We make motors and drive components for machine tools, and our customers are asking for a small AC servo motor for auxiliary axes such as tool magazines and part feeders.
It must have absolute position feedback and two flying leads, and run from the servo amplifier already in their cabinets.

1. Volume: 12,000 a year. Our winding machines lay the wire with a needle that needs a clear lane of 1 mm. We have no staff for winding by hand.
2. Output: 50 W at 4,000 rpm, and 5,000 rpm top speed. Torque is 0.16 N m continuously at stall and 0.48 N m peak.
3. Supply: a 200 V class amplifier with a 340 V link and 4 A peak. It handles braking and overload. The axes need no holding brake.
4. Mounting: a 40 mm square flange on a 6 mm aluminium plate, 250 by 250 mm. The plate has a 30 mm H7 recess, 3 mm deep, then a clear 22 mm bore. Two M4 cap screws go in from the motor's side, at opposite corners of a 46 mm circle.
5. Shaft: 8 mm h6, plain, ending 25 mm from the mounting face. A coupling grips its last 15 mm.
6. Shaft loads, at its end: 60 N across and 40 N along.
7. Room: motors stand side by side at 42 mm pitch. Each may reach 70 mm behind the mounting face and 60 mm up from its underside, lead exits included. The plate's top edge is flush with the flange, and both leads run forward over it.
8. Mass: 400 g at most.
9. Feedback: a 16-bit absolute angle over a serial pair, on 5 V. Turns must still be counted with the machine off, from a 6 V battery.
10. Surroundings: coolant spray and chips, so IP65 for the body, in air up to 40 °C. Full stall torque must hold for good there.
11. Leads end in a dry duct: a four-pole power plug at 3 mm pitch and a six-pole signal plug at 2 mm.

# The design

**What the shaft has to carry**

The bearings' middles lie 3 and 35.5 mm behind the mounting face, so 60 N at the shaft's end gives 60 × 60.5 / 32.5 = 112 N at the front and 52 N at the rear. The front bearing is a 698 (8 × 19 × 6) and the rear a 696 (6 × 15 × 5).

The shaft is thinnest near the front bearing, at its 7.6 mm circlip groove. Bending there is 60 N × 25 mm / 43 mm³ = 35 MPa. Even a notch factor of 4 makes that 140 MPa, under the 250 MPa or so that C45 bears in rotating bending.

**Four choices that fix the layout**

| Choice | Taken | Alternative | Why it loses |
|---|---|---|---|
| Winding | 12 teeth, one coil each, 8 poles | 24 slots with overlapping coils | Teeth shrink from 2.4 to 1.2 mm, and crossing end turns must fit in 3.4 mm |
| Housing | Extruded frame between two castings | One deep die-cast cup | A 3° core over 31 mm leaves 1.6 mm extra to bore away, through the dense skin that keeps coolant out |
| Thrust | Front bearing fixed both ways | Both bearings sliding, held by a spring | 40 N overcomes a 24 N spring, and the encoder's gaps move |
| Angle | Optical disc on the motor shaft | Magnetic chip on the axis | The rotor's magnets and the phase currents disturb a fine magnetic reading |

An encoder with its own bearings would be steadier, but adds two bearings, a coupling and their alignment.

**Torque from a 36 mm stator**

The stack is 17.5 mm long and the rotor 19 mm across. Stall torque asks for a gap shear of 0.16 / (2 × 4.96 × 10⁻⁶ m³) = 16 kPa, reasonable for a potted motor with neodymium magnets. The air gap is 0.4 mm a side.

Each coil has 100 turns of 0.2 mm wire. At 0.23 mm over the enamel they take 100 × 0.23² = 5.3 mm² of the 6.2 mm² beside the needle's 1 mm lane. I estimate 0.19 N m/A, so stall needs 0.16 / 0.19 = 0.84 A. At 10.7 ohms a phase the loss is 3 × 0.84² × 10.7 = 23 W with the winding cold, and about 31 W with the copper at 110 °C. Epoxy fills the slots and end turns and helps the teeth carry this heat to the frame.

At 5,000 rpm the motor induces 0.19 × 524 / √3 = 57 V between lines, and peak current adds 2.7 × 14.5 × √3 = 68 V in the hot copper. The 340 V link gives 340 / √2 = 240 V, which leaves ample voltage for the coils' inductance.

The rotor has two rows of eight magnets, 7.5° apart. Cogging repeats every 15° with 12 teeth and 8 poles, so the rows cancel its main part. The sheet's key stands 3.75° off a pole, so the same sheet turned over makes the second row. A 0.2 mm stainless sleeve retains the magnets.

**Keeping the code disc in place**

The front bearing's inner ring sits between a shaft collar and a circlip. Its outer ring is bonded against a shoulder, with a second circlip as a safeguard. The rear bearing slides under a wave spring of about 24 N, so heat can lengthen the shaft.

The disc runs 0.6 mm from the slit mask and 0.6 mm from the sensor. The machined lengths that set these gaps are held to ±0.05 mm each.

The disc has tracks of 64, 63 and 56 lines. Against the 64-line track, the others beat once and eight times a turn, which identifies the line. Dividing each of 64 lines by 1,024 gives 65,536 counts. With the machine off, two magnetic switches count turns from a small magnet in the hub. That reading is coarse, so stray field matters less.

**Keeping coolant out**

A lip seal stands in the nose. O-rings of 0.8 mm cord close both frame joints; the 0.615 mm gap squeezes them by 23 %. A 1 mm O-ring closes the cap. Both lead outlets stand on hard feet that hold 1.5 mm gaskets at 1.2 mm, a 20 % squeeze. Wire seals fill the nozzles.

**Leads side by side on one face**

The 42 mm pitch leaves no room at the sides, so both leads leave the top. They lie 9.1 mm apart for 8.5 mm sleeves. That leaves no place for screws between them, so both screws of the power outlet stand on its outer side. A heel beyond them keeps the outlet from tilting.

The phases are cast into the stator's resin. A cable tie, 4.7 mm across its band, cannot follow them through the 4 mm passage. A cast block anchors the signal wires. The earth wire ends in a lug on bare frame metal, with slack, so it is pulled tight last.

**Pieces and processes**

| Pieces | Material | Process | What it asks of the shape |
|---|---|---|---|
| Frame | Aluminium 6063-T6 | Extruded, sawn, bored, painted | One section along its length |
| Front flange, rear bracket, encoder base | Aluminium A380 | Die-cast, then turned or milled | Draft, and stock on working faces |
| Stator and rotor sheets, 50 each | M270-35A | Stamped | Pegs that lock the stack in the die |
| Shaft | C45 | Turned, milled, end hardened, ground | Steps falling both ways from a collar |
| Encoder hub | Aluminium 6061-T6 | Turned | Bore and disc seat in one chucking |
| Balance rings | Brass C260 | Stamped | Non-magnetic, with putty holes |
| Rotor sleeve | Stainless 304 | Cut from tube | Plain ends |
| Cap | PBT-GF30 | Moulded | Draft, a slide for its window |
| Outlets, insulators | PBT-GF30 V0 | Moulded | Draft; slides for the outlets' nozzles |
| Grommet; outlet gasket | NBR | Moulded; die-cut | A flat parting; one flat outline |
| Ring board, encoder board | FR4 | Etched | Round outlines |
| Label | PET | Die-cut | Flat |

The frame is about 14 cm³. In steel it would add some 70 g and use up the mass margin. Bearings, seals, springs, magnets, optics, board plugs, wire and screws are bought.

**Building it and opening it again**

1. Wind the stator, bond it into the frame against its shoulder, solder the phases and pot it.
2. Build the rotor on the shaft from the rear and press it into the flange's bearing.
3. Guide the frame over the rotor and tighten two M3 × 30 screws from the rear.
4. Add the rear bracket, earth lug, power outlet and shaft seal.
5. Fit the encoder base and hub, centre the disc under a camera, and fit the board.
6. Plug in the signal lead and close the cap. Draw on the sleeves and crimp the end plugs last.

Two screws release the cap. 46 mm of folded lead lets it come clear while the plug is worked. The potted stator cannot be rewound.

**Against the brief**

| Need | Verdict |
|---|---|
| 12,000 a year | Not costed; every made piece suits series tooling |
| Needle lane 1 mm | Met: 1 mm |
| 50 W, 5,000 rpm, 0.16 and 0.48 N m | To be tested; 0.12 N m at 4,000 rpm is 50 W |
| 4 A peak | To be tested; about 2.7 A rms expected, with some saturation, or 3.8 A at the crest; ask which of the two the 4 A is |
| Mounting | Met on nominal sizes; a plain M4 head has 0.16 mm of room at its corner and a knurled one about 0.05 mm, so the frame's reliefs must be masked from paint, and the fit with hole tolerances is to be tested |
| Shaft size and grip | Met: 8 h6, 25 mm out, 18 mm clear of the nose |
| 60 N and 40 N | Met for shaft strength; bearing life to be worked out with the spring's 24 N added, for hours the buyer must name, and tested |
| Room | Met: 63 of 70 mm behind the face; 52.4 of 60 mm high at the power outlet, and about 59 mm where the encoder lead is drawn highest; 40.1 mm wide with its label, at 42 mm pitch |
| 400 g | Met: 330 g |
| 16-bit angle, turn count | To be tested |
| IP65 | To be tested; plugs and open sleeve ends are not sealed |
| Stall for good at 40 °C | To be tested |
| Plugs | Met: four poles at 3 mm, six at 2 mm |

These weak spots stay open:

- **Accuracy:** the rear bearing can have 0.019 mm of play (0.011 in the seat, 0.008 on the ring). A reversing side load can then move the disc 0.028 mm, or 0.028 / 9.2 = 3 mrad at the middle track. That is about 30 counts, so 16 bits is resolution, not accuracy under load. The buyer must say what error the axes allow; for less, the rear seat needs a closer fit.
- **Heat:** I expect up to 98 °C at the encoder board in continuous stall. Its sockets are rated for 105 °C, only 7 °C above that estimate; if the stall test finds more than 105 °C, they and their plugs must be of a higher rating. The motor has no thermal sensor and relies on the amplifier's overload trip.
- **Power outlet:** the gasket under its far wall gets less squeeze than at the screws, and loses more as the plastic creeps. Should it leak after heat ageing, the outlet must be made stiffer.
- **Frame:** behind the mounting-screw reliefs, the front O-ring's lead-in leaves a 0.4 mm lip. If boring or handling dents it, the joint needs a thinner O-ring with a smaller lead-in, since the lead-in must open wider than the ring and now does so by only 0.1 mm a side.

design.py (build123d, millimetres) builds the pieces and their assembly, and ends with product, the parts list, where each made piece names the folder of its shop programs. Its other words: bodies: what moves as one, the first standing still; joins: how the copies of a body hold; joints: a tree, each at 0 in the pose drawn; cables: drawn only; order: each copy with the way it comes from, and how far; show: about six seconds of the product at work; stands: false if it is held, hung or bolted down; mounted: what a wall, door or bench holds; part_of: the larger machine; in_place: wound, tied or threaded where it sits; carries: the load of its use; yearly: how many are made in a year; spec: the ratings, loads, sizes and flows of such a product; drives: what moves each axis; tools: tool points with their payload; tolerances: datums, sizes and fits that matter, by piece. Part 1 of 3:

FILE: design.py
"""AC servo motor: 50 W, 40 mm flange, 8 poles on 12 teeth, optical absolute encoder, two flying leads.

Round pieces are drawn about their Z axis, with +Z toward the shaft end and +Y toward the leads.
Stations (Z_...) are measured along the shaft from the mounting face.
"""

from math import cos, radians, sin, tan

from build123d import *


# Stations
Z_NOSE = 7
Z_FRAME = -7
Z_BRACKET = -38
Z_CAP = -41
Z_END = -63
Z_STACK = -12
Z_REAR_BEARING = -33
Z_HUB = -42.8
Z_DISC = -50  # midway between mask and sensor
Z_BOARD = -52.8

# Outline of the body
SIDE = 40
CORNER_R = 1.2
RELIEF_AT, RELIEF_R, RELIEF_EDGE_R = 12.5, 4, 0.8  # clears the 7 mm head of an ISO 4762 M4 in each mounting hole
BOLT_CIRCLE, MOUNT_HOLE = 46, 4.5
MOUNT_ANGLES, TIE_ANGLES = (135, 315), (45, 225)
LEAD_IN = 0.3
STEP_TOLERANCE = 0.05  # plus or minus, on each length that sets the disc's gaps or the wave spring's room

# Casting and moulding
STOCK, CAST_R = 0.4, 0.6  # machining stock and the radius in cored corners
DRAFT, CORE_DRAFT, MOULD_DRAFT = 1.5, 3, 1

# Fasteners
M2, M2_CLEAR, M2_SINK, M3, M3_CLEAR = 2, 2.4, 4.5, 3, 3.4
TIE_LENGTH, TIE_SINK_D, TIE_SINK_DEPTH = 30, 5.8, 7.5
END_SCREW_X, END_SCREW_Y = 17.4, 10
END_TAP_DEPTH, TAP_RUN_OUT, SHORT_RUN_OUT = 4.6, 1.2, 0.8
DOWEL_D, DOWEL_SEAT, DOWEL_SLIP, DOWEL_LENGTH, DOWEL_DEPTH, REAM_STOCK = 2.5, 2.48, 2.55, 6, 3.3, 0.2
FRAME_DOWEL, BRACKET_DOWEL = (17.4, 12), (-10.3, -17.6)

# Front flange: pilot 30 h7, seal bore 17 H8, bearing seat 19 H7 with a bond line
EAR = 4.5
EDGE_BREAK = 0.5
PILOT_D, PILOT_H = 30, 2.5
NOSE_D = 20
SEAL_D = 17
SEAL_W, Z_SEAL, WEB_BORE = 5, 1.5, 15.5
FRONT_BEARING = (8, 19, 6)  # 698: bore, outside, width
BEARING_BOND = 0.02
CIRCLIP_GROOVE_D, CIRCLIP_GROOVE_W, CIRCLIP_T = 20, 1.1, 1  # DIN 472
FRONT_BOSS_D, FRONT_BOSS_END = 23.4, -8.3
SPIGOT_H, SPIGOT_WALL, SPIGOT_PLAY = 2.2, 1.5, 0.03
FLANGE_WEB, RIB, RIBS, Z_RIBS = 2.2, 1.6, 4, -7  # the ribs end 2 short of the coils

# Frame
FRAME_LENGTH = Z_FRAME - Z_BRACKET
STATOR_D, REAR_BORE, EXTRUDED_BORE = 36, 35, 34
BODY_CORD, RING_RECESS_W, RING_RECESS_H, RING_LEAD_ANGLE = 0.8, 1.1, 0.6, 30
Z_STATOR_KEY, STATOR_KEY_L = -14, 3  # a pin through the underside
POWER_Y, Z_POWER_WINDOW, POWER_WINDOW_L, POWER_WINDOW_W = 4.5, -34.7, 7.4, 2.8
PHASE_PITCH, GROMMET_H, RUBBER_GRIP = 2.1, 2.4, 0.2
POWER_SCREW_Y, Z_POWER_SCREWS, POWER_TAP_DEPTH = 11.5, (-35, -20), 3.8
EARTH_Y, Z_EARTH, EARTH_TAP_DEPTH, EARTH_SPOT_D, EARTH_SPOT_DEPTH = 12.6, -27.5, 4.7, 6.5, 0.1  # M3 on a bare spot face
LUG_D, LUG_T, LUG_L, LUG_BARREL_D, LUG_BARREL_L, LUG_TURN = 5.5, 0.8, 6.5, 2.3, 3, 165
LOCK_WASHER_D, LOCK_WASHER_BORE, LOCK_WASHER_T = 6, 3.2, 0.4  # DIN 6797 A

# Rear bracket: bearing seat 15 H6
PLATE = Z_BRACKET - Z_CAP
REAR_BEARING = (6, 15, 5)  # 696: bore, outside, width
REAR_SEAT_D = REAR_BEARING[1] + 0.005  # the middle of H6
REAR_BOSS_D, BALLS = 18.8, 8
SPRING_ROOM, SPRING_FREE, SPRING_T, SPRING_ID, SPRING_OD, WAVES = 1, 2.1, 0.18, 11.4, 14.6, 3.5
SPRING_DRAWN, CREST_GAP = 1.4, 0.04
RELIEF_D, RELIEF_DEPTH, SHAFT_PASS = 10.6, 0.4, 6.6
BASE_PILOT_D, BASE_PILOT_H = 11, 1.2
INNER_SCREW_R, BASE_SCREW_ANGLES, BASE_DOWEL_ANGLE = 12, (120, 300), 60

# Stator
SHEET, SHEETS = 0.35, 50
STACK = SHEET * SHEETS
GLUE = 0.04  # play of a bonded seat
TEETH, STATOR_BORE, TOOTH_W = 12, 19.8, 2.4
SLOT_MOUTH, SHOE_AT, SLOT_START, SLOT_BOTTOM, SLOT_R = 1.5, 10.4, 10.8, 15.7, 0.5
PEG_D, PEG_H, STATOR_PEG_R, STATOR_PEGS = 0.8, 0.2, 16, 6  # half-sheared pegs, which lock each sheet into the next
NOTCH_W, NOTCH_AT = 2.6, 16.9  # for the stator's key
LINER = 0.18
INSULATOR_D, INSULATOR_BORE, INSULATOR_T = 33.6, 20.2, 0.9
INNER_WALL_W, INNER_WALL_H, OUTER_WALL_H = 3.6, 3.2, 2.6
PEG_PIT_D, PEG_PIT_DEPTH = 0.9, 0.3  # the front insulator sits on the first sheet's pegs
WEIR_W, WEIR_DEPTH = 1.2, 0.8  # notches that let the resin through the outer wall
COIL_FROM, COIL_TO, COIL_BUILD, COIL_GAP = 11.1, 15, (1.2, 2), 0.1
NEEDLE_LANE = 1  # stays free between the two coils of a slot
PIN_R, PIN_D, PIN_DEPTH, PIN_LENGTH = 15.9, 0.7, 1.2, 3
RING_BOARD_D, RING_BOARD_BORE, RING_BOARD_T, PIN_DRILL = 33.7, 20.2, 1, 0.9
POST_R, POST_ANGLES, POST_D, POST_DRILL, POST_LENGTH = 11.7, (110, 86, 64), 0.8, 1, 2.8  # phases U, V, W
PHASE_WAYS, SOLDER = (40, 35, 70), 0.3  # how the wires leave their posts, and the fillet round a pin
Z_RESIN_FRONT, Z_RESIN_REAR, RESIN_PLAY = -8.6, -36.4, 0.2

# Rotor
POLES, ROW_OFFSET = 8, 7.5
CORE_D, CORE_BORE, CORE_RIB_W, CORE_RIB_H = 14.5, 9, 0.6, 0.35
KEY_W, KEY_H, KEYWAY_DEPTH, KEYWAY_FLARE, KEYWAY_FLARE_L = 2, 0.6, 0.7, 0.4, 1
ROTOR_PEG_R, ROTOR_PEGS = 6.1, 3
MAGNET_T, MAGNET_EDGE, MAGNET_ARC, MAGNET_L = 2, 0.8, 39, 8.7
BALANCE_T, BALANCE_HOLE, BALANCE_HOLE_R, BALANCE_HOLES, DIE_ROLL = 1.5, 2, 6.6, 6, 0.25
ROTOR_D, ROTOR_SLEEVE_T = 19, 0.2

# Shaft: end 8 h6, journals j5, a light press in the bearings
SHAFT_D, SHAFT_OUT, SHAFT_CHAMFER, CENTRE_HOLE = 8, 25, 0.5, 2
JOURNAL_OVER, H6_UNDER, BEARING_BORE_UNDER = 0.002, 0.004, 0.003
SNAP_GROOVE_D, SNAP_GROOVE_W, SNAP_T, SNAP_BACK, SNAP_LUG = 7.6, 0.9, 0.8, 1.5, 3.2  # DIN 471
COLLAR_D, REAR_SHOULDER_D, TAIL_D, Z_TAIL = 10.5, 7.5, 5, -49
UNDERCUT_W, UNDERCUT_DEPTH = SNAP_GROOVE_W, 0.15
FLAT_DEPTH, FLAT_L, Z_SET_SCREW, SET_SCREW_L = 0.4, 3, -46.2, 2.5

# Encoder
BASE_D, BASE_T, BASE_BORE = 32.7, 3, 10
BASE_POST_R, BASE_POST_ANGLES, BASE_POST_D, BASE_TAP_DEPTH = 13.5, (30, 150, 270), 4.9, 3.8
BOARD_DOWEL_ANGLES = (0, 210)  # two more posts
DRUM_R, DRUM_WALL, DRUM_H, DRUM_GAP = 16.2, 1.9, 4.6, 7
OPTICS_R, OPTICS_ANGLE, TOWER_D, TOWER_H, APERTURE = 9.2, 180, 7.4, 8, 3.2
LED_D, LED_L, LED_FLANGE_D, LED_FLANGE_T, LED_TAB, LED_FLANGE_BORE = 4.7, 3.9, 5.4, 0.3, 1, 5.9  # TO-46
LED_WIRE_R, LED_PITCH, LED_SLOT_W, LED_NOTCH_W, LED_NOTCH_AT, LED_MOUTH = 14.6, 1.6, 4.6, 3, 13, 10.8
MASK, MASK_R, MASK_T, MASK_POCKET, SENSOR, SENSOR_T = 4.4, 1, 0.4, 0.3, 4, 1.2
SLIT_SPACING = 1.25  # pitches from a track's sine slit to its cosine slit
TURN_MAGNET_T = 2
HUB_D, HUB_FLANGE_D, HUB_FLANGE_T = 9, 10.5, 1.2
DISC_D, DISC_BORE, DISC_T, DISC_PLAY = 21.5, 8, 1, 0.12  # the play is the room to centre its tracks
TRACKS, TRACK_W = ((10.1, 63), (9.2, 64), (8.3, 56)), 0.7  # radius and lines
ENCODER_BOARD_D, BOARD_T, BOARD_HOLE = 32.4, 1, 2.2
SOCKET_L, SOCKET_H, SOCKET_PITCH, PLUG_BACK, PLUG_GRIP = 5.35, 3.2, 1, 1.8, 0.04  # Molex Pico-Clasp
SOCKET_MOUTH, LOOP_Y, LOOP_R, Z_LOOP = 7.5, -7.5, 2.4, -58.4  # the lead's socket, and the turn of its slack under the cap

# Cap
CAP_D, CAP_FOOT, CAP_EDGE_R, CAP_PAD_R, CAP_BLEND_R, CAP_DRAFT = 37.4, 3.5, 1, 1.2, 6, 0.7
CAP_SCREW_X, CAP_SCREW_Y, CAP_HOLE = 17.8, 10.4, 2.2
CAP_BORE, CAP_WALL = 33.4, 1.8
CAP_CORD, CAP_RECESS_D, CAP_RECESS_DEPTH = 1, 35.3, 0.8
Z_CAP_WINDOW, CAP_WINDOW_L, CAP_WINDOW_W = -55, 9, 4.4
PAD_CORE_X, PAD_CORE_Y, PAD_CORE_D, PAD_CORE_L = 9.6, 17.4, 2.4, 10.5
OUTLET_SCREW_Y = 9.5
INSERT_D, INSERT_L = 3, 3

# Outlets, drawn upright with +X toward the shaft end
OUTLET_BACK, OUTLET_FRONT, OUTLET_W, OUTLET_H, OUTLET_R = -5.5, 9, 17, 11.2, 1.8
OUTLET_FOOT_L, OUTLET_FOOT_W, OUTLET_FOOT_R, OUTLET_EAR_H, OUTLET_SCALLOP_D, OUTLET_SLOPE = 12, 24, 4, 5.4, 4.6, 3.5
OUTLET_WALL, GASKET_T, GASKET_ROOM = 1.4, 1.5, 1.2
ENCODER_Y, NOZZLE_H = -4.6, 5.7
NOZZLE_D, NOZZLE_BORE, NOZZLE_L, WIRE_SEAL_L = 6.2, 4.4, 4, 3.5
LEAD_RESIN_FROM = 5
POWER_BACK, POWER_FRONT, POWER_W, POWER_H, POWER_R = -3.3, 18.7, 9.4, 12.4, 2
POWER_EAR_W, POWER_EAR_H, STAND_OFF_D = 5, 4.8, 4.2
EARTH_BAY_H, HEEL_L, HEEL_W, HEEL_Y = 10, 5, 1.2, 13.7  # the bay's walls are the webs that hold the tunnel down

# Leads
SLEEVE_D, COLLAR_OUTSIDE = 8.5, 9.4
SLEEVE_BORE, BRAID_T, COLLAR_GRIP = 6.25, 0.3, 0.15
COLLAR_FROM, COLLAR_TO = 13, 19  # stations along the encoder lead
POWER_WIRE, SIGNAL_WIRE = 1.3, 0.8
LED_WIRE, BUNDLE_R = 0.5, 1.15
STRAP_W, STRAP_T, STRAP_HEAD, STRAP_HEAD_H, STRAP_PLAY = 1.8, 0.8, 2.8, 2.4, 0.2  # cable ties
SLEEVE_TIE_BACK = 1.6  # the tie that closes each sleeve's free end
ENCODER_ROUTE = [
    (-33.5, -5, 48), (-21, -5.5, 50.5), (-10, -5.5, 53), (-2, -1, 54.5), (0, 5, 54), (-12.5, 18.5, 49.5),
    (-21, 25, 40.5), (-35, 38, 14.5), (-51, 45, 17.5), (-56.5, 44, 23.5), (-56.5, 39.5, 32.5), (-34.5, 34, 42),  # loop
    (-16, 31.5, 47), (-1.5, 23, 49.5), (9.5, 20, 50)]
POWER_ROUTE = [
    (-3, 2.5, 45), (6, -0.5, 44.5), (11.5, 2.5, 42), (13, 8.5, 39.5),
    (4.5, 28.5, 33), (-6.5, 29, 32.5), (-21.5, 25.5, 15), (-31, 25, 5.5), (-50.5, 42, 7.5), (-43.5, 55.5, 8), (-25.5, 56.5, 17.5),  # loop
    (-11.5, 48.5, 31.5), (-1, 42, 39.5), (7.5, 37.5, 44)]
POWER_PITCH, SIGNAL_PITCH = 3, 2
POWER_WIRES = [  # colour, place in the sleeve, pole of the plug, and the bare loop between them
    ("#b0122e plastic", 3, 3, [(14, 34, 46.5), (17.5, 30.5, 48), (20, 28, 46), (22, 28.5, 41), (18.5, 41.5, 41), (12.5, 43, 43)]),  # U
    ("white plastic", 2, 1, [(14.5, 36, 45.5), (18.5, 39.5, 46), (17.5, 45.5, 44.5)]),  # V
    ("black plastic", 1, 2, [(14, 31.5, 46.5), (18, 27.5, 42), (22.5, 27, 41.5), (25, 28.5, 44.5), (20, 41, 47.5), (16, 44.5, 45.5), (12, 44.5, 44.5)]),  # W
    ("green plastic", 0, 0, [(13, 32, 44), (18, 35, 39.5), (17, 42.5, 40)])]  # earth
EARTH_LOOP = [(5.6, -0.5, 1.9), (8.4, -2.4, 3.2), (11.6, -1.7, 4.6)]  # its slack under the outlet
SIGNAL_WIRES = [
    ("red plastic", 2, 0, [(13, 17.5, 50.5), (11.5, 12.5, 49), (6, 11, 46)]),  # 5 V
    ("black plastic", 3, 2, [(14.5, 20.5, 51), (17, 18.5, 46), (7, 10, 44.5)]),  # 0 V
    ("#2c5878 plastic", 1, 3, [(12.5, 20, 50), (15, 8, 51.5), (12.5, 6, 50), (7.5, 7, 49.5)]),  # serial A
    ("yellow plastic", 4, 1, [(12.5, 16, 51.5), (11.5, 10, 48.5), (6.5, 10, 47.5)]),  # serial B
    ("orange plastic", 0, 4, [(12, 18.5, 49), (13, 12.5, 49), (9.5, 10.5, 46.5)]),  # 6 V battery
    ("brown plastic", 5, 5, [(13.5, 18, 49.5), (15.5, 15, 47), (9, 12.5, 43.5)])]  # the shield's drain
DRAIN = len(SIGNAL_WIRES) - 1

# Label
LABEL_L, LABEL_W, LABEL_T, LABEL_R, Z_LABEL, LABEL_HEIGHT = 36, 12.5, 0.1, 0.8, -21.6, 15.8

HALF = SIDE / 2
MOTOR = Plane(origin=(0, 0, HALF), x_dir=(0, 1, 0), z_dir=(1, 0, 0))
TOOTH_PITCH = 360 / TEETH
Z_STACK_END = Z_STACK - STACK
Z_RING_BOARD = Z_STACK_END - INNER_WALL_H
Z_CORE_SEAT = Z_STACK + BALANCE_T
Z_KEYWAY = Z_CORE_SEAT - 0.4
Z_CORE_SEAT_END = Z_STACK_END - BALANCE_T - 0.5
BASE_HEIGHT = Z_CAP - Z_BOARD
UP = (Align.CENTER, Align.CENTER, Align.MIN)
DOWN = (Align.CENTER, Align.CENTER, Align.MAX)


def polar(radius, angle):
    return radius * cos(radians(angle)), radius * sin(radians(angle))


def lean(height, angle):
    """What a wall of this height moves sideways at this draft."""
    return height * tan(radians(angle))


MOUNT_HOLES = [polar(BOLT_CIRCLE / 2, a) for a in MOUNT_ANGLES]
TIE_HOLES = [polar(BOLT_CIRCLE / 2, a) for a in TIE_ANGLES]
CAP_SCREWS = [(-CAP_SCREW_X, CAP_SCREW_Y), (CAP_SCREW_X, -CAP_SCREW_Y)]
BRACKET_SCREWS = [(END_SCREW_X, END_SCREW_Y), (-END_SCREW_Y, END_SCREW_X), (-END_SCREW_X, -END_SCREW_Y), (END_SCREW_Y, -END_SCREW_X)]
BASE_SCREWS = [polar(INNER_SCREW_R, a) for a in BASE_SCREW_ANGLES]
BASE_DOWEL = polar(INNER_SCREW_R, BASE_DOWEL_ANGLE)
BASE_POSTS = [polar(BASE_POST_R, a) for a in BASE_POST_ANGLES]
BOARD_DOWELS = [polar(BASE_POST_R, a) for a in BOARD_DOWEL_ANGLES]
OPTICS = polar(OPTICS_R, OPTICS_ANGLE)
TOOTH_ANGLES = [TOOTH_PITCH * (k + 0.5) for k in range(TEETH)]
PIN_ANGLES = [a + side * TOOTH_PITCH / 4 for a in TOOTH_ANGLES for side in (-1, 1)]
LEAD_POSTS = [polar(POST_R, a) for a in POST_ANGLES]
STATOR_PEG_PLACES = [polar(STATOR_PEG_R, TOOTH_ANGLES[0] + 360 * k / STATOR_PEGS) for k in range(STATOR_PEGS)]
ROTOR_PEG_PLACES = [polar(ROTOR_PEG_R, 360 * k / ROTOR_PEGS) for k in range(ROTOR_PEGS)]


# Sketches that several pieces share

def body_outline(relieved=()):
    """The square of the body, with a relief at the corners that lie at these angles."""
    with BuildSketch() as outline:
        RectangleRounded(SIDE, SIDE, CORNER_R)
        if relieved:
            with Locations([polar((RELIEF_AT + HALF / 2) * 2**0.5, a) for a in relieved]):
                RectangleRounded(HALF, HALF, RELIEF_R, mode=Mode.SUBTRACT)
            fillet(outline.vertices().filter_by(lambda v: abs(abs(v.X) + abs(v.Y) - HALF - RELIEF_AT) < 0.01), RELIEF_EDGE_R)
    return outline.sketch


def half_section(*points):
    """A closed outline of (radius, z) points, to be revolved about Z."""
    with BuildSketch(Plane.XZ) as section:
        with BuildLine():
            Polyline(*points, close=True)
        make_face()
    return section.sketch


def drafted(sketch, z, height, angle):
    """A prism on a sketch laid at z, which narrows by the draft angle; a negative height goes down."""
    parting = Plane(origin=(0, 0, z), z_dir=(0, 0, height))
    with BuildPart() as prism:
        extrude(Plane.XY.offset(z) * sketch, height, dir=(0, 0, 1))
        draft(prism.faces().filter_by(lambda f: abs(f.normal_at().Z) < 0.01), parting, angle)
    return prism.part


def drilled(d, depth, point=140):
    """A blind hole that goes down from the origin and ends in the drill's point."""
    with BuildPart() as hole:
        revolve(half_section((0, 0), (d / 2, 0), (d / 2, -depth), (0, -depth - d / 2 / tan(radians(point / 2)))), Axis.Z)
    return hole.part


def reamed(d):
    """A blind dowel hole, with the drilled hole running on under the reamer."""
    with BuildPart() as hole:
        add(drilled(DOWEL_D - REAM_STOCK, DOWEL_DEPTH + 0.6))
        Cylinder(d / 2, DOWEL_DEPTH, align=DOWN)
    return hole.part


def tapped(d, pitch, depth, run_out=TAP_RUN_OUT):
    """A blind tapped hole: the thread at its major diameter, then the core hole."""
    with BuildPart() as hole:
        add(drilled(d - pitch, depth + run_out))
        Cylinder(d / 2, depth, align=DOWN)
    return hole.part


# Housing

def flange_casting():
    """The front flange as it leaves the die, which parts at the back of the ears."""
    seat_r, spigot_end = FRONT_BEARING[1] / 2 - STOCK, Z_FRAME - SPIGOT_H - STOCK
    pilot_r, nose_r, seal_r, spigot_r = PILOT_D / 2 + STOCK, NOSE_D / 2 + STOCK, SEAL_D / 2 - STOCK, STATOR_D / 2 + STOCK
    pocket_r, pocket_depth = STATOR_D / 2 - SPIGOT_WALL, -FLANGE_WEB - spigot_end
    with BuildSketch() as coil_room:
        Circle(pocket_r)
        Circle(FRONT_BOSS_D / 2, mode=Mode.SUBTRACT)
    with BuildSketch() as pockets:
        add(coil_room.sketch)
        with PolarLocations(pocket_r - 2, RIBS, 45):
            Rectangle(10, RIB, mode=Mode.SUBTRACT)
        fillet(pockets.vertices(), 1.2)
    with BuildPart() as casting:
        add(drafted(body_outline(), -EAR, EAR + STOCK, DRAFT))
        chamfer(casting.faces().sort_by(Axis.Z)[-1].edges(), EDGE_BREAK + STOCK)
        add(drafted(body_outline(MOUNT_ANGLES), -EAR, EAR + Z_FRAME - STOCK, DRAFT))
        revolve(half_section(
            (0, Z_NOSE + STOCK), (nose_r, Z_NOSE + STOCK), (nose_r + lean(Z_NOSE - PILOT_H, CORE_DRAFT), PILOT_H + STOCK),
            (pilot_r, PILOT_H + STOCK), (pilot_r + lean(PILOT_H, CORE_DRAFT), STOCK), (pilot_r, Z_FRAME - STOCK),
            (spigot_r + lean(SPIGOT_H, CORE_DRAFT), Z_FRAME - STOCK), (spigot_r, spigot_end), (0, spigot_end)), Axis.Z)
        add(drafted(coil_room.sketch, spigot_end, Z_RIBS - spigot_end, CORE_DRAFT), mode=Mode.SUBTRACT)
        for pocket in pockets.faces():
            core = drafted(pocket, spigot_end, pocket_depth, CORE_DRAFT)
            add(core.fillet(CAST_R, core.faces().sort_by(Axis.Z)[-1].edges()), mode=Mode.SUBTRACT)
        revolve(half_section(
            (0, Z_NOSE + STOCK), (seal_r, Z_NOSE + STOCK), (seal_r - lean(Z_NOSE - Z_SEAL, CORE_DRAFT), Z_SEAL + STOCK),
            (WEB_BORE / 2 - STOCK, Z_SEAL + STOCK), (WEB_BORE / 2 - STOCK - lean(Z_SEAL + 2 * STOCK, CORE_DRAFT), -STOCK),
            (seat_r - lean(-FRONT_BOSS_END, CORE_DRAFT), -STOCK), (seat_r, FRONT_BOSS_END - STOCK),
            (pocket_r - 1, FRONT_BOSS_END - STOCK), (pocket_r - 1, spigot_end), (0, spigot_end)), Axis.Z, mode=Mode.SUBTRACT)
    return casting.part


def flange_faces():
    """(radius, z) of the turned faces, each run from its open end inward."""
    c, pilot_r, nose_r, seal_r, seat_r = LEAD_IN, PILOT_D / 2 - 0.005, NOSE_D / 2, SEAL_D / 2, (FRONT_BEARING[1] + BEARING_BOND) / 2
    spigot_r, spigot_end, boss_r, web_r = (STATOR_D - SPIGOT_PLAY) / 2, Z_FRAME - SPIGOT_H, FRONT_BOSS_D / 2 + 0.5, WEB_BORE / 2
    return {
        "pilot": [(nose_r - c, Z_NOSE), (nose_r, Z_NOSE - c), (nose_r, PILOT_H), (pilot_r - c, PILOT_H), (pilot_r, PILOT_H - c), (pilot_r, 0)],
        "seal bore": [(seal_r + c, Z_NOSE), (seal_r, Z_NOSE - c), (seal_r, Z_SEAL), (web_r, Z_SEAL)],
        "bearing seat": [(boss_r, spigot_end), (boss_r, FRONT_BOSS_END), (seat_r + c, FRONT_BOSS_END), (seat_r, FRONT_BOSS_END + c), (seat_r, 0), (web_r, 0)],
        "spigot": [(spigot_r - c, spigot_end), (spigot_r, spigot_end + c), (spigot_r, Z_FRAME)]}


def make_front_flange():
    faces = flange_faces()
    turned = half_section((SIDE, 0), *faces["pilot"][::-1], *faces["seal bore"], *faces["bearing seat"][::-1], *faces["spigot"], (SIDE, Z_FRAME))
    with BuildPart() as flange:
        add(flange_casting())
        revolve(turned, Axis.Z, mode=Mode.INTERSECT)
        with Locations((0, 0, -FRONT_BEARING[2])):
            Cylinder(CIRCLIP_GROOVE_D / 2, CIRCLIP_GROOVE_W, align=DOWN, mode=Mode.SUBTRACT)
        for places, d in ((MOUNT_HOLES, MOUNT_HOLE), (TIE_HOLES, M3)):
            with Locations(places):
                Hole(d / 2)
                Cone(d / 2, d / 2 + LEAD_IN, LEAD_IN, align=DOWN, mode=Mode.SUBTRACT)
        with Locations(Location((*FRAME_DOWEL, Z_FRAME), (180, 0, 0))):
            add(reamed(DOWEL_SEAT), mode=Mode.SUBTRACT)
    return flange.part


def frame_section():
    """The extruded section: two full corners with the tie holes, two relieved for the mounting screws."""
    with BuildSketch() as section:
        add(body_outline(MOUNT_ANGLES))
        Circle(EXTRUDED_BORE / 2, mode=Mode.SUBTRACT)
        with Locations(TIE_HOLES):
            Circle(M3_CLEAR / 2, mode=Mode.SUBTRACT)
    return section.sketch


def frame_faces():
    """(radius, z) of the bores, each run from its open end inward. The recess at each mouth takes an O-ring, and its lead-in opens wider than the ring."""
    seat_r, rear_r, shoulder, end = STATOR_D / 2, REAR_BORE / 2, Z_STACK_END - Z_FRAME, -FRAME_LENGTH
    w, h, c, slope = RING_RECESS_W, RING_RECESS_H, 0.15, LEAD_IN / tan(radians(RING_LEAD_ANGLE))
    return {
        "stator seat": [(seat_r + h + LEAD_IN, 0), (seat_r + h, -slope), (seat_r + h, -w), (seat_r + c, -w), (seat_r, -w - c), (seat_r, shoulder), (rear_r, shoulder)],
        "rear recess": [(rear_r + h + LEAD_IN, end), (rear_r + h, end + slope), (rear_r + h, end + w), (rear_r, end + w)]}


def make_frame():
    faces, end = frame_faces(), -FRAME_LENGTH
    top = Plane(origin=(0, HALF, -Z_FRAME), x_dir=(1, 0, 0), z_dir=(0, 1, 0))
    with BuildPart() as frame:
        extrude(frame_section(), end)
        revolve(half_section((0, 0), *faces["stator seat"], *faces["rear recess"][::-1], (0, end)), Axis.Z, mode=Mode.SUBTRACT)
        with Locations([(*p, end) for p in TIE_HOLES]):
            Cylinder(TIE_SINK_D / 2, TIE_SINK_DEPTH, align=UP, mode=Mode.SUBTRACT)
        with Locations([Location((*p, end), (180, 0, 0)) for p in BRACKET_SCREWS + CAP_SCREWS]):
            add(tapped(M2, 0.4, END_TAP_DEPTH), mode=Mode.SUBTRACT)
        with Locations(Pos(*FRAME_DOWEL), Location((*BRACKET_DOWEL, end), (180, 0, 0))):
            add(reamed(DOWEL_SLIP), mode=Mode.SUBTRACT)
        with Locations(Location((0, -HALF, Z_STATOR_KEY - Z_FRAME), (90, 0, 0))):
            Cylinder(DOWEL_SEAT / 2, STATOR_KEY_L, align=DOWN, mode=Mode.SUBTRACT)
        with BuildSketch(top):
            with Locations((POWER_Y, -Z_POWER_WINDOW)):
                SlotOverall(POWER_WINDOW_L, POWER_WINDOW_W)
        extrude(amount=-6, mode=Mode.SUBTRACT)
        with Locations([top * Pos(POWER_SCREW_Y, -z) for z in Z_POWER_SCREWS]):
            add(tapped(M2, 0.4, POWER_TAP_DEPTH, SHORT_RUN_OUT), mode=Mode.SUBTRACT)
        with Locations(top * Pos(EARTH_Y, -Z_EARTH)):
            Cylinder(EARTH_SPOT_D / 2, EARTH_SPOT_DEPTH, align=DOWN, mode=Mode.SUBTRACT)
            add(tapped(M3, 0.5, EARTH_TAP_DEPTH, SHORT_RUN_OUT), mode=Mode.SUBTRACT)
    return frame.part


def bracket_casting():
    """The rear bracket as it leaves the die, which parts at the face toward the frame."""
    spigot_r, inner_r, boss_r = REAR_BORE / 2 + STOCK, REAR_BORE / 2 - SPIGOT_WALL, REAR_BOSS_D / 2
    boss_h, back, seat_r = Z_REAR_BEARING - Z_BRACKET + STOCK, -PLATE - STOCK, REAR_BEARING[1] / 2 - STOCK
    floor, pass_r, pilot_r = -SPRING_ROOM + STOCK, SHAFT_PASS / 2 - STOCK, BASE_PILOT_D / 2 + STOCK
    with BuildPart() as casting:
        add(drafted(body_outline(MOUNT_ANGLES + TIE_ANGLES), STOCK, back - STOCK, DRAFT))
        revolve(half_section(
            (0, STOCK), (spigot_r + lean(SPIGOT_H, CORE_DRAFT), STOCK), (spigot_r, SPIGOT_H + STOCK), (0, SPIGOT_H + STOCK)), Axis.Z)
        revolve(half_section(
            (0, 0), (inner_r - lean(SPIGOT_H + STOCK, 2 * CORE_DRAFT), 0), (inner_r, SPIGOT_H + STOCK), (0, SPIGOT_H + STOCK)), Axis.Z, mode=Mode.SUBTRACT)
        revolve(half_section(
            (0, boss_h), (boss_r, boss_h), (boss_r + lean(boss_h, CORE_DRAFT), 0), (pilot_r + lean(BASE_PILOT_H, CORE_DRAFT), back),
            (pilot_r, back - BASE_PILOT_H), (0, back - BASE_PILOT_H)), Axis.Z)
        revolve(half_section(
            (0, boss_h), (seat_r, boss_h), (seat_r - lean(boss_h - floor, CORE_DRAFT), floor), (pass_r - lean(floor - back + BASE_PILOT_H, CORE_DRAFT), floor),
            (pass_r, back - BASE_PILOT_H), (0, back - BASE_PILOT_H)), Axis.Z, mode=Mode.SUBTRACT)
    return casting.part


def bracket_faces():
    """(radius, z) of the turned faces, each run from its open end inward."""
    c, spigot_r, seat_r, pilot_r = LEAD_IN, (REAR_BORE - SPIGOT_PLAY) / 2, REAR_SEAT_D / 2, (BASE_PILOT_D - SPIGOT_PLAY) / 2
    boss_h, pilot_end, relief = Z_REAR_BEARING - Z_BRACKET, -PLATE - BASE_PILOT_H, -SPRING_ROOM - RELIEF_DEPTH
    return {
        "spigot": [(spigot_r - c, SPIGOT_H), (spigot_r, SPIGOT_H - c), (spigot_r, 0)],
        "bearing seat": [(seat_r + c, boss_h), (seat_r, boss_h - c), (seat_r, -SPRING_ROOM), (RELIEF_D / 2, -SPRING_ROOM), (RELIEF_D / 2, relief), (SHAFT_PASS / 2, relief)],
        "pilot": [(pilot_r - c, pilot_end), (pilot_r, pilot_end + c), (pilot_r, -PLATE)]}


def make_rear_bracket():
    faces, clear_r = bracket_faces(), REAR_BOSS_D / 2 + 2
    turned = half_section(
        (SIDE, 0), *faces["spigot"][::-1], (clear_r, SPIGOT_H), (clear_r, Z_REAR_BEARING - Z_BRACKET), *faces["bearing seat"],
        (SHAFT_PASS / 2, -PLATE - BASE_PILOT_H), *faces["pilot"], (SIDE, -PLATE))
    with BuildPart() as bracket:
        add(bracket_casting())
        revolve(turned, Axis.Z, mode=Mode.INTERSECT)
        with Locations([Location((*p, -PLATE), (180, 0, 0)) for p in BRACKET_SCREWS]):
            CounterSinkHole(M2_CLEAR / 2, M2_SINK / 2, PLATE, 90)
        with Locations(CAP_SCREWS):
            Cylinder(CAP_HOLE / 2, PLATE, align=DOWN, mode=Mode.SUBTRACT)
        with Locations(BASE_SCREWS):
            Hole(M2 / 2)
        with Locations(BASE_DOWEL, BRACKET_DOWEL):
            Hole(DOWEL_SEAT / 2)
    return bracket.part


def cap_outline():
    """The cap's barrel, blended into the flat pad that carries the outlet."""
    with BuildSketch() as outline:
        Circle(CAP_D / 2)
        Rectangle(2 * RELIEF_AT, HALF + 1, align=(Align.CENTER, Align.MIN))
        fillet(outline.vertices().filter_by(lambda v: 1 < v.Y < HALF), CAP_BLEND_R)
    return outline.sketch


CAP_TOP = Plane(origin=(0, HALF, Z_CAP_WINDOW - Z_CAP), x_dir=(1, 0, 0), z_dir=(0, 1, 0))


def cap_pad_cores():
    """Two pins that core out the thick corners under the pad."""
    with BuildPart() as pins:
        with Locations((-PAD_CORE_X, PAD_CORE_Y), (PAD_CORE_X, PAD_CORE_Y)):
            Cone(PAD_CORE_D / 2 - lean(PAD_CORE_L, MOULD_DRAFT), PAD_CORE_D / 2, PAD_CORE_L, align=DOWN)
    return pins.part


def cap_shell():
    """The cap before its window and insert holes, which a side core forms."""
    length = Z_CAP - Z_END
    with BuildPart() as cap:
        add(drafted(cap_outline(), 0, -length, CAP_DRAFT))
        split(bisect_by=CAP_TOP, keep=Keep.BOTTOM)
        fillet(cap.faces().sort_by(Axis.Y)[-1].edges().filter_by(lambda e: abs(e.center().X) > 1), CAP_PAD_R)
        fillet(cap.faces().sort_by(Axis.Z)[0].edges(), CAP_EDGE_R)
        add(drafted(body_outline(MOUNT_ANGLES + TIE_ANGLES), 0, -CAP_FOOT, CAP_DRAFT))
        depth, r = length - CAP_WALL, CAP_BORE / 2
        revolve(half_section(
            (0, 0), (CAP_RECESS_D / 2, 0), (CAP_RECESS_D / 2, -CAP_RECESS_DEPTH), (r, -CAP_RECESS_DEPTH),
            (r - lean(depth - 1, MOULD_DRAFT), 0.6 - depth), (r - 1, -depth), (0, -depth)), Axis.Z, mode=Mode.SUBTRACT)
        with Locations(CAP_SCREWS):
            Cylinder(CAP_HOLE / 2, CAP_FOOT, align=DOWN, mode=Mode.SUBTRACT)
        add(cap_pad_cores(), mode=Mode.SUBTRACT)
    return cap.part


def cap_side_core():
    with BuildSketch() as window:
        RectangleRounded(CAP_WINDOW_L, CAP_WINDOW_W, 0.8)
    with BuildPart() as core:
        add(CAP_TOP * drafted(window.sketch, 0, -5, MOULD_DRAFT))
        with Locations(CAP_TOP * Pos(-OUTLET_SCREW_Y, 0), CAP_TOP * Pos(OUTLET_SCREW_Y, 0)):
            Cylinder(INSERT_D / 2, INSERT_L + 0.8, align=DOWN)
    return core.part


def make_cap():
    with BuildPart() as cap:
        add(cap_shell())
        add(cap_side_core(), mode=Mode.SUBTRACT)
    return cap.part


def make_label():
    with BuildPart() as label:
        with BuildSketch():
            RectangleRounded(LABEL_L, LABEL_W, LABEL_R)
        extrude(amount=LABEL_T)
    return label.part


# Lead outlets

def nozzle_face(x, y):
    return Plane(origin=(x, y, NOZZLE_H), x_dir=(0, 1, 0), z_dir=(1, 0, 0))


def nozzle(x, y):
    """The spigot that a sleeve is pushed over."""
    with BuildPart() as spigot:
        with Locations(nozzle_face(x + NOZZLE_L, y)):
            Cone(NOZZLE_D / 2 + 0.02, NOZZLE_D / 2 - 0.06, NOZZLE_L + OUTLET_WALL, align=DOWN)
        chamfer(spigot.faces().sort_by(Axis.X)[-1].edges(), 0.2)
    return spigot.part


def nozzle_bore(x, y):
    """The seat of the wire seal, and the passage behind it."""
    r, depth = NOZZLE_BORE / 2, NOZZLE_L + OUTLET_WALL + 1
    with BuildPart() as bore:
        with Locations(nozzle_face(x + NOZZLE_L, y)):
            Cone(r - lean(WIRE_SEAL_L, MOULD_DRAFT), r, WIRE_SEAL_L, align=DOWN)
            Cone(r - 0.2 - lean(depth, MOULD_DRAFT), r - 0.2, depth, align=DOWN)
    return bore.part


def encoder_outlet_plan():
    """The outlet from above, scalloped for the heads of its screws."""
    with BuildSketch() as plan:
        with Locations(((OUTLET_BACK + OUTLET_FRONT) / 2, 0)):
            RectangleRounded(OUTLET_FRONT - OUTLET_BACK, OUTLET_W, OUTLET_R)
        with Locations((0, -OUTLET_SCREW_Y), (0, OUTLET_SCREW_Y)):
            Circle(OUTLET_SCALLOP_D / 2, mode=Mode.SUBTRACT)
    return plan.sketch


def outlet_slope(inset=0):
    """What the rounded back takes off the encoder outlet."""
    back, top, r = OUTLET_BACK + inset - 0.01, OUTLET_H - inset, OUTLET_SLOPE + 1 - inset
    with BuildPart() as slope:
        with BuildSketch(Plane.XZ):
            with Locations((back, top)):
                Rectangle(2 * r, 2 * r)
            with Locations((back + r, top - r)):
                Circle(r, mode=Mode.SUBTRACT)
        extrude(amount=OUTLET_W, both=True)
    return slope.part


def encoder_outlet_room():
    with BuildPart() as room:
        with BuildSketch(Plane.XY.offset(GASKET_ROOM)):
            Polygon(*[(x, side * y) for side in (1, -1) for x, y in (
                (OUTLET_BACK + OUTLET_WALL, OUTLET_SCREW_Y - OUTLET_SCALLOP_D / 2 - OUTLET_WALL), (1.5, OUTLET_SCREW_Y - OUTLET_SCALLOP_D / 2 - OUTLET_WALL),
                (3.5, OUTLET_W / 2 - OUTLET_WALL), (OUTLET_FRONT - OUTLET_WALL, OUTLET_W / 2 - OUTLET_WALL))[::-side]], align=None)
        extrude(amount=OUTLET_H - GASKET_ROOM - OUTLET_WALL, taper=MOULD_DRAFT)
        fillet(room.faces().sort_by(Axis.Z)[-1].edges(), 0.8)
        add(outlet_slope(OUTLET_WALL), mode=Mode.SUBTRACT)
    return room.part


def make_encoder_outlet():
    screws = [(0, -OUTLET_SCREW_Y), (0, OUTLET_SCREW_Y)]
    with BuildPart() as outlet:
        with BuildSketch(Plane.XY.offset(GASKET_ROOM)):
            with Locations(((OUTLET_BACK + OUTLET_FRONT) / 2, 0)):
                RectangleRounded(OUTLET_FRONT - OUTLET_BACK, OUTLET_W, OUTLET_R + 0.3)
        extrude(amount=OUTLET_H - GASKET_ROOM, taper=MOULD_DRAFT)
        add(outlet_slope(), mode=Mode.SUBTRACT)
        fillet(outlet.edges().filter_by(lambda e: min(v.Z for v in e.vertices()) > OUTLET_EAR_H), OUTLET_R - 0.6)
        with BuildSketch(Plane.XY.offset(GASKET_ROOM)):
            RectangleRounded(OUTLET_FOOT_L, OUTLET_FOOT_W, OUTLET_FOOT_R)
        extrude(amount=OUTLET_EAR_H - GASKET_ROOM, taper=2 * MOULD_DRAFT)
        with Locations([(*p, OUTLET_EAR_H) for p in screws]):
            Cone(OUTLET_SCALLOP_D / 2, OUTLET_SCALLOP_D / 2 + lean(OUTLET_H, MOULD_DRAFT), OUTLET_H, align=UP, mode=Mode.SUBTRACT)
        with Locations(screws):
            Cylinder(OUTLET_SCALLOP_D / 2 - 0.1, GASKET_ROOM, align=UP)
            Hole(M2_CLEAR / 2)
        add(nozzle(OUTLET_FRONT, ENCODER_Y))
        add(encoder_outlet_room(), mode=Mode.SUBTRACT)
        add(nozzle_bore(OUTLET_FRONT, ENCODER_Y), mode=Mode.SUBTRACT)
    return outlet.part


def outlet_gasket_plan():
    with BuildSketch() as plan:
        add(encoder_outlet_plan())
        RectangleRounded(CAP_WINDOW_W, CAP_WINDOW_L - 0.8, 0.8, mode=Mode.SUBTRACT)
    return plan.sketch


def make_outlet_gasket():
    with BuildPart() as gasket:
        extrude(outlet_gasket_plan(), GASKET_T)
    return gasket.part


def make_lead_potting():
    """Cast nose down, against the wire seal and a dam over the outlet's rim. It bonds to the six wires and bears on the wall when the lead is pulled."""
    length = OUTLET_FRONT + NOZZLE_L - WIRE_SEAL_L - LEAD_RESIN_FROM
    with BuildPart() as resin:
        add([encoder_outlet_room(), nozzle_bore(OUTLET_FRONT, ENCODER_Y)])
        with Locations((LEAD_RESIN_FROM, 0, GASKET_T)):
            Box(length, OUTLET_W, OUTLET_H, align=(Align.MIN, Align.CENTER, Align.MIN), mode=Mode.INTERSECT)
        with BuildSketch(nozzle_face(LEAD_RESIN_FROM, ENCODER_Y)):
            with Locations(bundle(len(SIGNAL_WIRES))):
                Circle(SIGNAL_WIRE / 2)
        extrude(amount=length, mode=Mode.SUBTRACT)
    return resin.part


POWER_EAR_HOLES = [(z - Z_POWER_WINDOW, POWER_SCREW_Y - POWER_Y) for z in Z_POWER_SCREWS]
EARTH_AT = (Z_EARTH - Z_POWER_WINDOW, EARTH_Y - POWER_Y)


def power_tunnel_plan(inset=0):
    """The tall part of the power outlet, over the window and the wires."""
    with BuildSketch() as plan:
        with Locations(((POWER_BACK + POWER_FRONT) / 2, 0)):
            RectangleRounded(POWER_FRONT - POWER_BACK - 2 * inset, POWER_W - 2 * inset, POWER_R - inset)
    return plan.sketch


def earth_bay_plan(inset=0):
    """The lower part of the power outlet, over the earth screw."""
    with BuildSketch() as plan:
        with Locations(EARTH_AT):
            Circle(POWER_W / 2 - inset)
            Rectangle(POWER_W - 2 * inset, EARTH_AT[1], align=(Align.CENTER, Align.MAX))
    return plan.sketch


def make_grommet():
    """A plug that seals the three phases in the frame's window and dams the stator's resin, in one piece with the gasket under the power outlet."""
    with BuildSketch() as opening:
        add([power_tunnel_plan(OUTLET_WALL), earth_bay_plan(OUTLET_WALL)])
        with Locations((POWER_WINDOW_W, 0)):
            Rectangle(POWER_W, POWER_W, align=(Align.MAX, Align.CENTER), mode=Mode.SUBTRACT)
    with BuildPart() as grommet:
        with BuildSketch():
            add([power_tunnel_plan(), earth_bay_plan()])
            add(opening.sketch, mode=Mode.SUBTRACT)
        extrude(amount=GASKET_T)
        with BuildSketch():
            SlotOverall(POWER_WINDOW_L + RUBBER_GRIP, POWER_WINDOW_W + RUBBER_GRIP, rotation=90)
        extrude(amount=-GROMMET_H)
        chamfer(grommet.faces().sort_by(Axis.Z)[0].edges(), LEAD_IN)
        with GridLocations(1, PHASE_PITCH, 1, len(LEAD_POSTS)):
            Hole(POWER_WIRE / 2)
    return grommet.part


def power_outlet_room():
    with BuildPart() as room:
        add(drafted(power_tunnel_plan(OUTLET_WALL), GASKET_ROOM, POWER_H - GASKET_ROOM - OUTLET_WALL, MOULD_DRAFT))
        fillet(room.faces().sort_by(Axis.Z)[-1].edges(), 0.3)
        add(drafted(earth_bay_plan(OUTLET_WALL), GASKET_ROOM, EARTH_BAY_H - GASKET_ROOM - OUTLET_WALL, MOULD_DRAFT))
    return room.part


def make_power_outlet():
    """Its screws stand between the tunnel and a hard heel, so that they press the tunnel's far wall on the gasket too. Stand-offs set the squeeze."""
    (first, y), (last, _) = POWER_EAR_HOLES
    with BuildSketch() as ears:
        with Locations(((first + last) / 2, y + POWER_EAR_W / 2)):
            RectangleRounded(last - first + POWER_EAR_W, y + POWER_EAR_W / 2, POWER_R, align=(Align.CENTER, Align.MAX))
    with BuildSketch() as foot:
        with Locations((EARTH_AT[0], HEEL_Y + HEEL_W / 2)):
            RectangleRounded(POWER_W, HEEL_Y, POWER_R, align=(Align.CENTER, Align.MAX))
    with BuildPart() as outlet:
        add(drafted(power_tunnel_plan(), GASKET_ROOM, POWER_H - GASKET_ROOM, MOULD_DRAFT))
        fillet(outlet.faces().sort_by(Axis.Z)[-1].edges(), 0.9)
        add(drafted(ears.sketch, GASKET_ROOM, POWER_EAR_H - GASKET_ROOM, MOULD_DRAFT))
        add(drafted(foot.sketch, GASKET_ROOM, POWER_EAR_H - GASKET_ROOM, MOULD_DRAFT))
        add(drafted(earth_bay_plan(), GASKET_ROOM, EARTH_BAY_H - GASKET_ROOM, MOULD_DRAFT))
        with Locations((EARTH_AT[0], HEEL_Y)):
            Box(HEEL_L, HEEL_W, GASKET_ROOM, align=UP)
        with Locations(POWER_EAR_HOLES):
            Cylinder(STAND_OFF_D / 2, GASKET_ROOM, align=UP)
            Hole(M2_CLEAR / 2)
        add(nozzle(POWER_FRONT, 0))
        add(power_outlet_room(), mode=Mode.SUBTRACT)
        add(nozzle_bore(POWER_FRONT, 0), mode=Mode.SUBTRACT)
    return outlet.part


# Stator

def slot_half_width(x):
    """Half the width of a slot, at x along its centre line."""
    a = radians(TOOTH_PITCH / 2)
    return (x * sin(a) - TOOTH_W / 2) / cos(a)


def slot_outline():
    """The slot that lies on +X."""
    corners = [(STATOR_BORE / 2 - 0.5, SLOT_MOUTH / 2), (SHOE_AT, SLOT_MOUTH / 2), *[(x, slot_half_width(x)) for x in (SLOT_START, SLOT_BOTTOM)]]
    with BuildSketch() as slot:
        Polygon(*[(x, -y) for x, y in corners], *corners[::-1], align=None)
        fillet(slot.vertices().group_by(Axis.X)[-1], SLOT_R)
    return slot.sketch


def key_notch():
    with BuildSketch() as notch:
        with Locations((0, -NOTCH_AT)):
            RectangleRounded(NOTCH_W, NOTCH_W - 1, 0.2, align=(Align.CENTER, Align.MAX))
    return notch.sketch


def interlocked(plan, places):
    """A lamination with a peg above and a pit below at each of these places."""
    with BuildPart() as sheet:
        extrude(plan, SHEET)
        with Locations(places):
            Cylinder(PEG_D / 2, SHEET + PEG_H, align=UP)
            Cylinder(PEG_D / 2, PEG_H, align=UP, mode=Mode.SUBTRACT)
    return sheet.part


def make_stator_lamination():
    with BuildSketch() as plan:
        Circle((STATOR_D - GLUE) / 2)
        Circle(STATOR_BORE / 2, mode=Mode.SUBTRACT)
        with PolarLocations(0, TEETH):
            add(slot_outline(), mode=Mode.SUBTRACT)
        add(key_notch(), mode=Mode.SUBTRACT)
    with BuildPart() as lamination:
        add(interlocked(plan.sketch, STATOR_PEG_PLACES))
    return lamination.part


def make_slot_liner():
    """Folded into the slot on +X, and open at its mouth. Flanks and back stand out through the plates of both insulators and key them."""
    with BuildSketch() as fold:
        add(offset(slot_outline(), -GLUE / 2, mode=Mode.PRIVATE))
        offset(amount=-LINER, mode=Mode.SUBTRACT)
        Rectangle(2 * SLOT_START, SLOT_MOUTH, mode=Mode.SUBTRACT)
    with BuildPart() as liner:
        extrude(fold.sketch, STACK / 2 + INSULATOR_T - GLUE / 2, both=True)
    return liner.part


def liner_cuffs():
    """The room that the liners take in an insulator's plate."""
    with BuildPart() as cuffs:
        with BuildSketch():
            with PolarLocations(0, TEETH):
                add(slot_outline())
        extrude(amount=INSULATOR_T)
    return cuffs.part


def peg_pits():
    with BuildPart() as pits:
        with Locations(STATOR_PEG_PLACES):
            Cylinder(PEG_PIT_D / 2, PEG_PIT_DEPTH, align=UP)
    return pits.part

def make_insulator():
    """An end plate with a finger on each tooth. Its walls keep the turns in place and carry the pins and the ring board."""
    on_plate = Plane.XY.offset(INSULATOR_T)
    with BuildPart() as insulator:
        with BuildSketch():
            Circle(INSULATOR_D / 2)
            Circle(INSULATOR_BORE / 2, mode=Mode.SUBTRACT)
        extrude(amount=INSULATOR_T)
        with BuildSketch(on_plate):
            Circle(INSULATOR_D / 2)
            RegularPolygon(COIL_TO + COIL_GAP, TEETH, major_radius=False, mode=Mode.SUBTRACT)
        extrude(amount=OUTER_WALL_H - INSULATOR_T)
        with BuildSketch(on_plate):
            with PolarLocations(COIL_FROM - COIL_GAP, TEETH, TOOTH_ANGLES[0]):
                Rectangle(2, INNER_WALL_W, align=(Align.MAX, Align.CENTER))
            Circle(INSULATOR_BORE / 2, mode=Mode.SUBTRACT)
        extrude(amount=INNER_WALL_H - INSULATOR_T)
        with BuildSketch():
            with PolarLocations(0, TEETH):
                add(slot_outline())
            RegularPolygon(COIL_TO + COIL_GAP, TEETH, major_radius=False, mode=Mode.INTERSECT)
        extrude(amount=INNER_WALL_H, mode=Mode.SUBTRACT)
        add([liner_cuffs(), peg_pits()], mode=Mode.SUBTRACT)
        with Locations((0, 0, OUTER_WALL_H)), PolarLocations(PIN_R, TEETH):
            Box(INSULATOR_D / 2 - COIL_TO + 1, WEIR_W, WEIR_DEPTH, align=DOWN, mode=Mode.SUBTRACT)
        with Locations([(*polar(PIN_R, a), OUTER_WALL_H) for a in PIN_ANGLES]):
            Cylinder(PIN_D / 2, PIN_DEPTH, align=DOWN, mode=Mode.SUBTRACT)
    return insulator.part


COIL_PINS = [polar(PIN_R, side * TOOTH_PITCH / 4) for side in (-1, 1)]
COIL_WINDOW = (TOOTH_W + 2 * LINER + GLUE, STACK + 2 * INSULATOR_T + GLUE)


def coil_outside():
    """What the turns round the tooth on +X take up, with their ends led to the pins. Each side has 6.2 mm2 beside the needle's lane."""
    with BuildPart() as turns:
        for x, build in zip((COIL_FROM, COIL_TO), COIL_BUILD):
            with BuildSketch(Plane.YZ.offset(x)):
                RectangleRounded(2 * lean(x, TOOTH_PITCH / 2) - NEEDLE_LANE / cos(radians(TOOTH_PITCH / 2)), COIL_WINDOW[1] + 2 * build, build)
        loft()
        with BuildSketch(Plane.XY.offset(-STACK / 2 - OUTER_WALL_H)):
            with Locations(COIL_PINS):
                Circle(PIN_D / 2 + 0.25)
                Rectangle(1.6, 0.3, align=(Align.MAX, Align.CENTER))
        extrude(amount=-0.45)
    return turns.part


def make_coil():
    """100 turns of 0.2 wire, 0.23 over the enamel, which take 5.3 mm2 a side in rows. They are drawn as one body"""
    with BuildPart() as coil:
        add(coil_outside())
        Box(2 * STATOR_D, *COIL_WINDOW, mode=Mode.SUBTRACT)
        with Locations(COIL_PINS):
            Hole(PIN_D / 2 + 0.01)
    return coil.part


def make_pin(d, length):
    with BuildPart() as pin:
        Cylinder(d / 2, length, align=UP)
        chamfer(pin.edges().filter_by(GeomType.CIRCLE), d / 10)
    return pin.part


def turned_over(points):
    """Places on a board, whose top faces the rear."""
    return [(-x, y) for x, y in points]


def make_ring_board():
    with BuildPart() as board:
        with BuildSketch():
            Circle(RING_BOARD_D / 2)
            Circle(RING_BOARD_BORE / 2, mode=Mode.SUBTRACT)
            with Locations([polar(PIN_R, a) for a in PIN_ANGLES]):
                Circle(PIN_DRILL / 2, mode=Mode.SUBTRACT)
            with Locations(turned_over(LEAD_POSTS)):
                Circle(POST_DRILL / 2, mode=Mode.SUBTRACT)
        extrude(amount=RING_BOARD_T)
    return board.part


def phase_route(k):
    """The centre line of a phase's wire, from its post to the grommet."""
    way = Vector(polar(1, PHASE_WAYS[k]))
    with BuildLine() as route:
        Spline(Vector(*LEAD_POSTS[k], Z_POWER_WINDOW) + way * POST_D / 2, (POWER_Y + (k - 1) * PHASE_PITCH, HALF - GROMMET_H, Z_POWER_WINDOW), tangents=(way, (0, 1, 0)))
    return route.edge()


def make_potting():
    """Cast in the frame under vacuum, round a mandrel in the bore. It shuts in the end turns, the ring board and every joint, parts the coils in each slot
    and anchors the phases' wires. The films between liners, insulators and steel are left out"""
    bore_r, front_r, rear_r = STATOR_BORE / 2, STATOR_D / 2, REAR_BORE / 2
    front_step, rear_step = (front_r - SPIGOT_WALL - RESIN_PLAY, Z_FRAME - SPIGOT_H - RESIN_PLAY), (rear_r - SPIGOT_WALL - 2 * RESIN_PLAY, Z_BRACKET + SPIGOT_H + RESIN_PLAY)
    ends = [Pos(0, 0, Z_STACK), Pos(0, 0, Z_STACK_END) * Rot(0, 180, 0)]
    with BuildSketch() as slots:
        with PolarLocations(0, TEETH):
            add(offset(slot_outline(), -GLUE / 2 - LINER, mode=Mode.PRIVATE))
        Circle(bore_r, mode=Mode.SUBTRACT)
    with BuildPart() as resin:
        revolve(half_section(
            (bore_r, Z_STACK), (front_r, Z_STACK), (front_r, front_step[1]), front_step, (front_step[0], Z_RESIN_FRONT), (bore_r, Z_RESIN_FRONT)), Axis.Z)
        revolve(half_section(
            (bore_r, Z_STACK_END), (rear_r, Z_STACK_END), (rear_r, rear_step[1]), rear_step, (rear_step[0], Z_RESIN_REAR), (bore_r, Z_RESIN_REAR)), Axis.Z)
        with BuildSketch(Plane((POWER_Y, HALF - GROMMET_H, Z_POWER_WINDOW), (1, 0, 0), (0, -1, 0))):
            SlotOverall(POWER_WINDOW_L, POWER_WINDOW_W)
            split(bisect_by=Plane.XZ.offset(Z_POWER_WINDOW - rear_step[1]), keep=Keep.BOTTOM)
        extrude(amount=GROMMET_H)
        for route in map(phase_route, range(len(LEAD_POSTS))):
            with BuildSketch(Plane(route @ 0, z_dir=route % 0)):
                Circle(POWER_WIRE / 2)
            sweep(path=route, mode=Mode.SUBTRACT)
        with Locations([(*p, Z_RING_BOARD) for p in LEAD_POSTS]):
            Cylinder(POST_D / 2 + SOLDER, POST_LENGTH, align=DOWN, mode=Mode.SUBTRACT)
        with Locations((0, 0, Z_RING_BOARD - RING_BOARD_T)):
            add(make_ring(RING_BOARD_D, RING_BOARD_BORE, RING_BOARD_T), mode=Mode.SUBTRACT)
        with Locations([(*polar(PIN_R, a), Z_STACK_END - OUTER_WALL_H + PIN_DEPTH) for a in PIN_ANGLES]):
            Cylinder(PIN_D / 2, PIN_LENGTH, align=DOWN, mode=Mode.SUBTRACT)
        with Locations(ends):
            add(make_ring(INSULATOR_D, INSULATOR_BORE, INSULATOR_T), mode=Mode.SUBTRACT)
        extrude(Plane.XY.offset(Z_STACK - STACK / 2) * slots.sketch, STACK / 2 + INSULATOR_T, both=True)
        with Locations(ends):
            add(make_insulator(), mode=Mode.SUBTRACT)
        with Locations((0, 0, Z_STACK - STACK / 2)), PolarLocations(0, TEETH, TOOTH_ANGLES[0]):
            add(coil_outside(), mode=Mode.SUBTRACT)
    return resin.part


def make_earth_lug():
    r = LUG_BARREL_D / 2
    with BuildPart() as lug:
        with BuildSketch():
            Circle(LUG_D / 2)
            Rectangle(LUG_BARREL_D - 0.2, LUG_L - 2, align=(Align.CENTER, Align.MIN))
            Circle(LOCK_WASHER_BORE / 2, mode=Mode.SUBTRACT)
        extrude(amount=LUG_T)
        with Locations(Location((0, LUG_L, r + 0.05), (-90, 0, 0))):
            Cylinder(r, LUG_BARREL_L, align=DOWN)
            Cylinder(POWER_WIRE / 2 + 0.05, LUG_BARREL_L / 2, align=DOWN, mode=Mode.SUBTRACT)
    return lug.part


def make_lock_washer():
    """It lies under the lug and bites into lug and frame. Its teeth are drawn flat"""
    with BuildPart() as washer:
        with BuildSketch():
            Circle(LOCK_WASHER_D / 2)
            Circle(LOCK_WASHER_BORE / 2, mode=Mode.SUBTRACT)
            with PolarLocations(LOCK_WASHER_D / 2, 6):
                Rectangle(1.4, 1.2, mode=Mode.SUBTRACT)
        extrude(amount=LOCK_WASHER_T)
    return washer.part


# Rotor

SHAFT_SEATS = {
    "end": SHAFT_D - H6_UNDER, "front": FRONT_BEARING[0] + JOURNAL_OVER, "core": CORE_BORE - GLUE,
    "rear": REAR_BEARING[0] + JOURNAL_OVER, "tail": TAIL_D - 0.01}


def shaft_outline():
    """(radius, z) of the finished shaft, from the output end to the tail."""
    end_r, front_r, core_r, rear_r, tail_r = (d / 2 for d in SHAFT_SEATS.values())
    collar_r, shoulder_r = COLLAR_D / 2, REAR_SHOULDER_D / 2
    collar, c, w, u = -FRONT_BEARING[2], LEAD_IN, UNDERCUT_W, UNDERCUT_DEPTH
    return [
        (end_r - SHAFT_CHAMFER, SHAFT_OUT), (end_r, SHAFT_OUT - SHAFT_CHAMFER), (end_r, SNAP_GROOVE_W), (SNAP_GROOVE_D / 2, SNAP_GROOVE_W),
        (SNAP_GROOVE_D / 2, 0), (front_r, 0), (front_r, collar + w), (front_r - u, collar + w), (front_r - u, collar),
        (collar_r - c, collar), (collar_r, collar - c), (collar_r, Z_CORE_SEAT), (core_r, Z_CORE_SEAT),
        (core_r, Z_CORE_SEAT_END + c), (core_r - c, Z_CORE_SEAT_END), (shoulder_r, Z_CORE_SEAT_END), (shoulder_r, Z_REAR_BEARING),
        (rear_r - u, Z_REAR_BEARING), (rear_r - u, Z_REAR_BEARING - w), (rear_r, Z_REAR_BEARING - w), (rear_r, Z_HUB + c / 2), (rear_r - c / 2, Z_HUB),
        (tail_r, Z_HUB), (tail_r, Z_TAIL + c), (tail_r - c, Z_TAIL)]
